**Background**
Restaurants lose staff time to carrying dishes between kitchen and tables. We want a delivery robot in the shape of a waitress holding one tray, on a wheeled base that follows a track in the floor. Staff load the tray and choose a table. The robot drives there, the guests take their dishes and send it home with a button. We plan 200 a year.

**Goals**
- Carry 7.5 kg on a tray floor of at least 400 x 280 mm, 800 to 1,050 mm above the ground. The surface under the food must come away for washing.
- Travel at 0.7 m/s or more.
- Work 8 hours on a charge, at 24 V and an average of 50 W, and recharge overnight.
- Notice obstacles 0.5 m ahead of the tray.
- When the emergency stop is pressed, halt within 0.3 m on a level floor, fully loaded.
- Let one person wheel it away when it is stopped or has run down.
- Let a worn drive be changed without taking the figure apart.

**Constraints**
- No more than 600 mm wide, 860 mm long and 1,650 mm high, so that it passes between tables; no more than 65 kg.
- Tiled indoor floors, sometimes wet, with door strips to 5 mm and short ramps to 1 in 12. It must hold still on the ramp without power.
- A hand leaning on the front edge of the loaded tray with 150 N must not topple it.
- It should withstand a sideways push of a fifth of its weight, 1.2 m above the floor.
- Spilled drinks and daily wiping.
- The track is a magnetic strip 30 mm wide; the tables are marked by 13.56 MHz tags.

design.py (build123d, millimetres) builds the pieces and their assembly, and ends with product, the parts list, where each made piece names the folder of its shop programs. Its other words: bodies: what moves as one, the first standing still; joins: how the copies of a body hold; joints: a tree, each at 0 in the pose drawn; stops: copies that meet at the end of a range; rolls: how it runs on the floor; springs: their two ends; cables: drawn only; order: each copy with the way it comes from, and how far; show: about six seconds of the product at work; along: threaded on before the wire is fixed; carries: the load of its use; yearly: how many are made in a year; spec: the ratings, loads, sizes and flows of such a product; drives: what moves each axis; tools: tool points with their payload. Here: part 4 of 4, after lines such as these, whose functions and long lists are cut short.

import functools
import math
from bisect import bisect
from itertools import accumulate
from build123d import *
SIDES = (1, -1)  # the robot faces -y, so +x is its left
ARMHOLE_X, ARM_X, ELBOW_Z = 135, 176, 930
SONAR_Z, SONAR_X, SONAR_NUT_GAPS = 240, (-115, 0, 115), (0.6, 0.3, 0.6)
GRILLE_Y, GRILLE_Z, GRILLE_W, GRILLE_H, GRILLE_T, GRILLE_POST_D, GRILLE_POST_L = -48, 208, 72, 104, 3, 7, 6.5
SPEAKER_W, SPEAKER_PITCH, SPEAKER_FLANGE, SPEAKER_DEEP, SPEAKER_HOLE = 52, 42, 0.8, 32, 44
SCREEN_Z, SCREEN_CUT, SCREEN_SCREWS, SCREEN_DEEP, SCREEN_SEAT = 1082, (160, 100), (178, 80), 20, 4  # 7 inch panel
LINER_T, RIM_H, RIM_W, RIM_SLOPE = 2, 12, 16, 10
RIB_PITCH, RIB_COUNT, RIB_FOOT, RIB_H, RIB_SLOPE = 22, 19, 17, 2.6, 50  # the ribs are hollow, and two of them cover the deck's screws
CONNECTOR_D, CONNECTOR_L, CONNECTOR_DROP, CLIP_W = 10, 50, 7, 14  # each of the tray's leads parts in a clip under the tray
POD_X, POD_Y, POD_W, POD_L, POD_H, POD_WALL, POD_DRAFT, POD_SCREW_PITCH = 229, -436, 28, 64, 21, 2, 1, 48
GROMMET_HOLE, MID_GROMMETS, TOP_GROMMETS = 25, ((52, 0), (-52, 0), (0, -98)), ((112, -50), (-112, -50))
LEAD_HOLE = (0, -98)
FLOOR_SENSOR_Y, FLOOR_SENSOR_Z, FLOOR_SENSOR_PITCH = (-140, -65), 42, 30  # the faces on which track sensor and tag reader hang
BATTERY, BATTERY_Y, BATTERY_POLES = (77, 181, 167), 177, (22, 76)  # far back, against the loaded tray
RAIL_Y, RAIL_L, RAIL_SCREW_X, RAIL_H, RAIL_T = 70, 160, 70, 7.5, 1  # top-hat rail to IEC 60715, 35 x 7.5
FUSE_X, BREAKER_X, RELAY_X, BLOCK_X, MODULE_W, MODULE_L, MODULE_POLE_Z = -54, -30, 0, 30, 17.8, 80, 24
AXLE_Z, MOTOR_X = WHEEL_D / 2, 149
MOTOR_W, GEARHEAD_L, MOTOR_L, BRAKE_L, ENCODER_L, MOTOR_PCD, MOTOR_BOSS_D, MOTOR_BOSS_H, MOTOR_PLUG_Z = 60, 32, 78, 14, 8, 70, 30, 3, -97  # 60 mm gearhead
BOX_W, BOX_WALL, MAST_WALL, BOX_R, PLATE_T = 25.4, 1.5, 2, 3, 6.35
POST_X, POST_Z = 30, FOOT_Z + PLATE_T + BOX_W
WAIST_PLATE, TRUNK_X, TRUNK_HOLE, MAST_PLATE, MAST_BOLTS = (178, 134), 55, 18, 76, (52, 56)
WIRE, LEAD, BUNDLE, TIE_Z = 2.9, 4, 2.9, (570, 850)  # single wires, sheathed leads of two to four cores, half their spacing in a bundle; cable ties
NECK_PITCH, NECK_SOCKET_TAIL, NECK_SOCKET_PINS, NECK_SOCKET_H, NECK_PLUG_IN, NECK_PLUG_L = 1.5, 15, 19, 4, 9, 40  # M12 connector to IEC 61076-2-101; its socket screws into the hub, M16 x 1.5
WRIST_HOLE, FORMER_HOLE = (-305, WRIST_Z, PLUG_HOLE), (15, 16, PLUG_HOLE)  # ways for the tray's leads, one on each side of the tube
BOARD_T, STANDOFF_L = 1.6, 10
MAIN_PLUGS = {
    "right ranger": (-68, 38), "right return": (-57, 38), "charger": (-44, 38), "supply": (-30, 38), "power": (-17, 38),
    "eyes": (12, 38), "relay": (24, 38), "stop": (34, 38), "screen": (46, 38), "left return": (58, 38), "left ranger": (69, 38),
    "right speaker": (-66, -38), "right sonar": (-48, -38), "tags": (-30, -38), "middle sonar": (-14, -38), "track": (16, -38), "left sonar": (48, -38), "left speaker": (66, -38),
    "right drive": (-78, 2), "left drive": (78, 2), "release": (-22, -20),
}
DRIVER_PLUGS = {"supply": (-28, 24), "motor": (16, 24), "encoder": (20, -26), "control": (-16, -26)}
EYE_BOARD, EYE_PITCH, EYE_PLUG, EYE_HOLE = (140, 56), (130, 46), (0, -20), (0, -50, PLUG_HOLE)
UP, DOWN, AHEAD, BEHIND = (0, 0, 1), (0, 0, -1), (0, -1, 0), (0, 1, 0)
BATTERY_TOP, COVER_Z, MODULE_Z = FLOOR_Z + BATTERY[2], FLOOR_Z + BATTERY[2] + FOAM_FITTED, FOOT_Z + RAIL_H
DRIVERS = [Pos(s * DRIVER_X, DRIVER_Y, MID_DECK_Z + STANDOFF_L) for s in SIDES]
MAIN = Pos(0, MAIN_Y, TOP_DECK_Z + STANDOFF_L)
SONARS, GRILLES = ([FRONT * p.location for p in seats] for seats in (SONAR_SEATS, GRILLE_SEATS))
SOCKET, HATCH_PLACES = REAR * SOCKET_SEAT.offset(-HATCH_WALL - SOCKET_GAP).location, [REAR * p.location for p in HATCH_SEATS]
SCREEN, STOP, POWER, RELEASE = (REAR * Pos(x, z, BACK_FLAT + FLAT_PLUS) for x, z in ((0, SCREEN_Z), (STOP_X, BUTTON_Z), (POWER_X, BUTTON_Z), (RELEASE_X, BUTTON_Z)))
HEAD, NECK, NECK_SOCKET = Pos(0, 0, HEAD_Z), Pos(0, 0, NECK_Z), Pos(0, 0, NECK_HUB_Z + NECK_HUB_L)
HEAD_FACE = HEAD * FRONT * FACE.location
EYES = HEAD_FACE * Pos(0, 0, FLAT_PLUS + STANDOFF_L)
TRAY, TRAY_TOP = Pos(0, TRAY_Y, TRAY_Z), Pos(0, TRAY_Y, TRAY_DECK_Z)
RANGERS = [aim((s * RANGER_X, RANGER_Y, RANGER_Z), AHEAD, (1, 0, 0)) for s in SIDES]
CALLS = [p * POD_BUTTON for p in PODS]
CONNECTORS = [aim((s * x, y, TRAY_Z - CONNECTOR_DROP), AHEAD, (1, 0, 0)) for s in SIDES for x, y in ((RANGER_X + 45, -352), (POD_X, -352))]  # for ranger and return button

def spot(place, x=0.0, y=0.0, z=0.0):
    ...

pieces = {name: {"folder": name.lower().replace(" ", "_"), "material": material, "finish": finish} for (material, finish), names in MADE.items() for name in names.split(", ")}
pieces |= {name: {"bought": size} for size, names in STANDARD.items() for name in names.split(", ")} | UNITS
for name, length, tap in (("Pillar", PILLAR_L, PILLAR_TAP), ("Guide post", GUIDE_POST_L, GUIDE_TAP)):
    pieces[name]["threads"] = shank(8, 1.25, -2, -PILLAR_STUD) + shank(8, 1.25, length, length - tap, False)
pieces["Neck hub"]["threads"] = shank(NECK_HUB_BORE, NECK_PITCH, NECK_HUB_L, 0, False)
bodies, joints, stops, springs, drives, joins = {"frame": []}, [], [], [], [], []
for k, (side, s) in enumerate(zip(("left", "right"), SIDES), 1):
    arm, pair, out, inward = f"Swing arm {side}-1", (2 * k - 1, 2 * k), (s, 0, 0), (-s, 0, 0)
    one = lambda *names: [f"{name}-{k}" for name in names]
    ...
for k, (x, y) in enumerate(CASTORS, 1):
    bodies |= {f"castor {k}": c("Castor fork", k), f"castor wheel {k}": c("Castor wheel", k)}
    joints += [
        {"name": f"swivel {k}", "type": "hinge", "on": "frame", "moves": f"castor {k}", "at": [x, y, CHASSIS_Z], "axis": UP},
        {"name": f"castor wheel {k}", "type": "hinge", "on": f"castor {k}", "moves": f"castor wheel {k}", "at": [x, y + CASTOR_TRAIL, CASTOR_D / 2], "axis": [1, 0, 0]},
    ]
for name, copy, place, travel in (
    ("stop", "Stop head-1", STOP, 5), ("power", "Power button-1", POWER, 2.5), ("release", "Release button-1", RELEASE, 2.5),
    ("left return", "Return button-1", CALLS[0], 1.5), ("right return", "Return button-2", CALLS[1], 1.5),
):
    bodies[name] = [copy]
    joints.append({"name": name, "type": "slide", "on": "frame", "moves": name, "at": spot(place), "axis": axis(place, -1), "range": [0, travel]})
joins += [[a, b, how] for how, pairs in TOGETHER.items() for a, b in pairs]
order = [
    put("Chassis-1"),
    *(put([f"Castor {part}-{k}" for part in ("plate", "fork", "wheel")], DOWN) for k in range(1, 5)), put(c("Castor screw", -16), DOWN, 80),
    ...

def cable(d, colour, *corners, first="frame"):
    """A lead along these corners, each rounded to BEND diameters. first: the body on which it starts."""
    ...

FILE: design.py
def down_to(board, x, y, z):
    """The last two corners of a lead that comes down from height z into a board's socket."""
    socket = spot(board, x, y, BOARD_T)
    return [(*socket[:2], z), socket]


def main(plug, z, dx=0):
    return down_to(MAIN, MAIN_PLUGS[plug][0] + dx, MAIN_PLUGS[plug][1], z)


def driver(k, plug, z, dx=0):
    return down_to(DRIVERS[k], DRIVER_PLUGS[plug][0] + dx, DRIVER_PLUGS[plug][1], z)


def pole(x, end, out=13):
    """From a rail module's clamp, at its front (-1) or rear end, to the first corner."""
    return [(x, RAIL_Y + end * (MODULE_L / 2 + y), MODULE_Z + MODULE_POLE_Z) for y in (0, out)]


def trunk(plug, x, y, top):
    """From a socket up beside the frame's posts and through the waist."""
    start = main(plug, 350)[::-1]
    return [*start, (x, start[0][1] + 2 * y, 450), (x, y, 540), (x, y, top)]


# Supply: two 12 V 22 Ah blocks in series, 24 V, through the 20 A fuse and the 16 A breaker; the minus terminal is the return. Wires of 1.5 mm2.
#   Drive rail   24 V, 9.2 A peak: breaker - relay contact - both driver boards, each with a 5 A fuse.
#   Logic rail   24 V, 1 A: breaker - the main board's 2 A fuse - power switch - cut-off at 22 V; it feeds sensors, screen, eyes and the stop circuit.
#   Stop circuit 24 V, 0.35 A: logic rail - the stop's closed contact - the relay's coil, both drivers' wake inputs and, by a diode, both brake coils.
#   Release      24 V, 0.25 A: breaker - the main board's 1 A fuse - the release button's two poles - both brake coils. It needs neither power switch, stop nor controller.
#   5 V rail     1 A, from the main board's step-down: controller, voice and radio modules, and both encoders, which so go on counting in a stop.
#   Charging     three-stage charger, 3 A, 29.4 V: socket - the main board's 100 V diode and 5 A fuse - breaker. That leaves 2.42 V a cell, and it floats at 27.6 V; the plug's third pin blocks driving.
# Each motor (2.4 A rated) hangs on its driver board's bridge by two cores, and its encoder and brake by six; ten cores lead on to the main board's drive socket.
# The driver limits the current to 4.6 A and reports it. Under way the controller takes more than 2.5 A for a collision, and stops. Only at a strip announced by a floor tag, and if sonars and rangers see nothing,
# it then creeps on with the full current for two seconds: 157 N of thrust, which starts the loaded robot over a lip of 5 mm on a dry floor, but not on wet tile.
# While the release button on its back is held, both brakes are off and the robot is wheeled by hand. The cut-off leaves flat batteries the charge for that.
# Each sonar (4 cores; the controller triggers them in turn), ranger (3), return button (2) and loudspeaker (2), the track sensor (4), the tag reader (4), the screen (4),
# the eye board (3, by the neck's plug), the stop (2), the power switch (2), the release button (4) and the relay's coil (2) has a socket of its name on the main board. There is no fan.
BEND = 3.5
POST_TOP, PIN_X = BATTERY_TOP - 6, BATTERY[0] / 2 + BATTERY_POLES[0]
NEAR_POLE, FAR_POLE, REAR_WAY, FRONT_WAY = BATTERY_Y - BATTERY_POLES[1], BATTERY_Y + BATTERY_POLES[1], RAIL_Y + MODULE_L / 2 + 26, RAIL_Y - MODULE_L / 2 - 13
EYE_LEAD_X = POST_X - BOX_W / 2 - LEAD / 2 - 0.2  # in the left post's ties
PIGTAIL = [(0, 0, 1300), (0, 50, 1330), (0, 50, 1390), (0, -20, 1390)]  # its loop lets the plug hang 150 under the collar
SONAR_LOOP_Z = 130  # the sonars' leads hang in loops, and are plugged in while the skirt's front half stands 200 off
cables = [
    cable(WIRE, "blue", (PIN_X, FAR_POLE, POST_TOP), (PIN_X, FAR_POLE, 262), (-PIN_X, FAR_POLE, 262), (-PIN_X, FAR_POLE, POST_TOP)),
    *(cable(WIRE, colour, (s * PIN_X, NEAR_POLE, POST_TOP), (s * PIN_X, NEAR_POLE, 262), (x, REAR_WAY, 262), *pole(x, 1, 26)[::-1]) for s, x, colour in ((-1, FUSE_X, "red"), (1, BLOCK_X, "black"))),
    cable(WIRE, "red", *pole(FUSE_X, -1), *pole(BREAKER_X, -1)[::-1]),
    cable(WIRE, "red", *pole(BREAKER_X + 2, 1), *pole(RELAY_X - 6, 1)[::-1]),
    cable(WIRE, "red", *pole(BREAKER_X - 2, 1), (BREAKER_X - 2, RAIL_Y + MODULE_L / 2 + 13, 385), (-10, FRONT_WAY, 385), (-10, -FRONT_WAY, 385), *main("supply", 355, -2)),
    cable(WIRE, "black", *pole(BLOCK_X - 6, -1), (BLOCK_X - 6, FRONT_WAY, 340), (4, FRONT_WAY, 365), (4, -FRONT_WAY, 365), *main("supply", 335, 2)),
    cable(LEAD, "grey", *pole(RELAY_X + 10, -1, 15), (RELAY_X + 10, FRONT_WAY - 2, 348), (RELAY_X + 10, -FRONT_WAY + 2, 348), *main("relay", 325)),
    cable(5, "black", spot(SOCKET, z=-12), spot(SOCKET, z=-50), (-90, 190, 440), (-75, 90, 388), *main("charger", 388)),  # slack, to let the hatch off
    cable(LEAD, "black", *trunk("screen", TRUNK_X + BUNDLE, BUNDLE, SCREEN_Z - 30), spot(SCREEN, -TRUNK_X - BUNDLE, -30, -SCREEN_DEEP)),
    cable(LEAD, "grey", *trunk("stop", TRUNK_X - BUNDLE, BUNDLE, 955), spot(STOP, z=-70), spot(STOP, z=-47)),
    cable(LEAD, "grey", *trunk("power", -BUNDLE - TRUNK_X, BUNDLE, 955), spot(POWER, z=-64), spot(POWER, z=-37)),
    cable(LEAD, "grey", *main("release", 410)[::-1], (-46, -19, 465), *((BUNDLE - TRUNK_X, BUNDLE, z) for z in (510, 950)), (-24, 18, 970), spot(RELEASE, z=-54), spot(RELEASE, z=-37)),
    cable(LEAD, "grey", *trunk("eyes", EYE_LEAD_X, 0, 870), (0, 0, 900), spot(NECK_SOCKET, z=-NECK_SOCKET_PINS)),
    cable(LEAD, "grey", spot(NECK_SOCKET, z=NECK_SOCKET_H + NECK_PLUG_L), *PIGTAIL, spot(HEAD_FACE, *EYE_HOLE[:2], -30), spot(HEAD_FACE, *EYE_HOLE[:2], 38), spot(EYES, *EYE_PLUG, 38 - STANDOFF_L), spot(EYES, *EYE_PLUG, BOARD_T)),
    cable(LEAD, "black", (50, FLOOR_SENSOR_Y[0], 40), (50, -122, 40), (44, LEAD_HOLE[1], 57), (BUNDLE, LEAD_HOLE[1], 57), (BUNDLE, LEAD_HOLE[1], 225), (12, -134, 250), (16, -134, 330), *main("track", 330)),
    cable(LEAD, "black", (-BUNDLE, LEAD_HOLE[1], FLOOR_SENSOR_Z + 9), (-BUNDLE, LEAD_HOLE[1], 225), (-24, -134, 250), (-30, -134, 330), *main("tags", 330)),
    *(cable(LEAD, "black", spot(p, z=-24), spot(p, z=-48), (*spot(p, z=-48)[:2], SONAR_LOOP_Z), *((x * 0.7, -150, z) for z in (SONAR_LOOP_Z, 320)), *main(f"{name} sonar", 320))
      for p, x, name in zip(SONARS, SONAR_X, ("right", "middle", "left"))),
]
for k, (side, s) in enumerate(zip(("left", "right"), SIDES)):
    (gx, gy), mx = TOP_GROMMETS[k], MID_GROMMETS[k][0]
    for x, colour, off, z in ((RELAY_X - 9 + 3 * s, "red", -2, 372), (BLOCK_X + 3 + 2 * s, "black", 2, 378)):
        cables.append(cable(WIRE, colour, *pole(x, -1, 13 - off), (x, FRONT_WAY + off, z), (gx + 2 * off, FRONT_WAY + off, z), (gx + 2 * off, gy + 3, z), (gx + 2 * off, gy + 3, 258 - off), *driver(k, "supply", 254 - off, off)))
    cables.append(cable(4.5, "grey", *main(f"{side} drive", 330)[::-1], (gx, gy - 4, 330), (gx, gy - 4, 258), *driver(k, "control", 222)))
    for plug, off, z in (("motor", 3, 226), ("encoder", -3, 233)):  # each bows, to follow the suspension
        x, top = mx + s * off, AXLE_Z + MOTOR_W / 2 + 7
        cables.append(cable(4.5, "black", (x, 0, top), (x, 0, top + 12), (x, -24, top + 36), (x, 0, top + 60), (x, 0, z), *driver(k, plug, z), first=f"{side} arm"))
    cables.append(cable(LEAD, "grey", spot(GRILLES[k], z=-GRILLE_POST_L - SPEAKER_FLANGE - SPEAKER_DEEP), spot(GRILLES[k], z=-GRILLE_POST_L - 55), (s * 205, -60, 285), (s * 185, -80, 330), *main(f"{side} speaker", 330)))
    for plug, off, joint in (("ranger", -1, CONNECTORS[2 * k]), ("return", 1, CONNECTORS[2 * k + 1])):  # down the arm, on each side of its tube, to a connector under the tray
        x, y, (wy, wz, _), (jx, _, jz) = s * (ARM_X + FORMER_HOLE[0] * off), FORMER_HOLE[1], WRIST_HOLE, spot(joint)
        arm = [(s * 120, y, 1100 + 3 * off), (x, y, 1090 + 3 * off), (x, y, 880), (x, -10, 855), (x, -120, 862), (x, -230, wz), (x, wy, wz), (s * (ARM_X + 33 * off), wy, wz), (jx, wy, jz)]
        cables.append(cable(LEAD, "black", *trunk(f"{side} {plug}", s * (TRUNK_X - BUNDLE * off), -BUNDLE, 1100 + 3 * off), *arm, spot(joint, z=-CONNECTOR_L / 2)))
        pod = [(s * 207, -398, 893), (s * 207, POD_Y, 893), spot(CALLS[k], y=3.5, z=-21)]
        sensor = [spot(RANGERS[k], z=-62), spot(RANGERS[k], z=-42)]
        cables.append(cable(WIRE, "black", spot(joint, z=CONNECTOR_L / 2), spot(joint, z=CONNECTOR_L / 2 + 11), *(pod if off > 0 else sensor)))

product = {
    "name": "Wasai restaurant delivery robot",
    "yearly": 200,
    "pieces": pieces,
    "bodies": bodies,
    "joins": joins,
    "joints": joints,
    "stops": stops,
    "springs": springs,
    "drives": drives,
    "rolls": {"along": AHEAD, "wheels": [["left wheel", "Tyre-1"], ["right wheel", "Tyre-2"], *([f"castor wheel {k}", f"Castor wheel-{k}"] for k in range(1, 5))]},
    "tools": [{"on": "Tray top-1", "at": spot(TRAY_TOP, z=LINER_T + RIB_H), "payload_kg": 7.5}],
    "carries": [{"on": ["Tray top-1"], "newtons": 74}],
    "cables": cables,
    "order": order,
    "show": [
        {"move": {"power": 2.5}, "light": True, "seconds": 0.4},
        {"move": {"roll": 700}, "seconds": 2.2},
        {"move": {"left return": 1.5}, "seconds": 0.4},
        {"move": {"left return": 0}, "seconds": 0.4},
        {"move": {"roll": 600, **{f"swivel {k}": 180 for k in range(1, 5)}}, "seconds": 0.6},
        {"move": {"roll": 0}, "seconds": 1.8},
    ],
    "spec": {"size": [544, 775, 1500], "grams": 50000, "volts": 24, "watts": 50, "run_hours": 8},
}
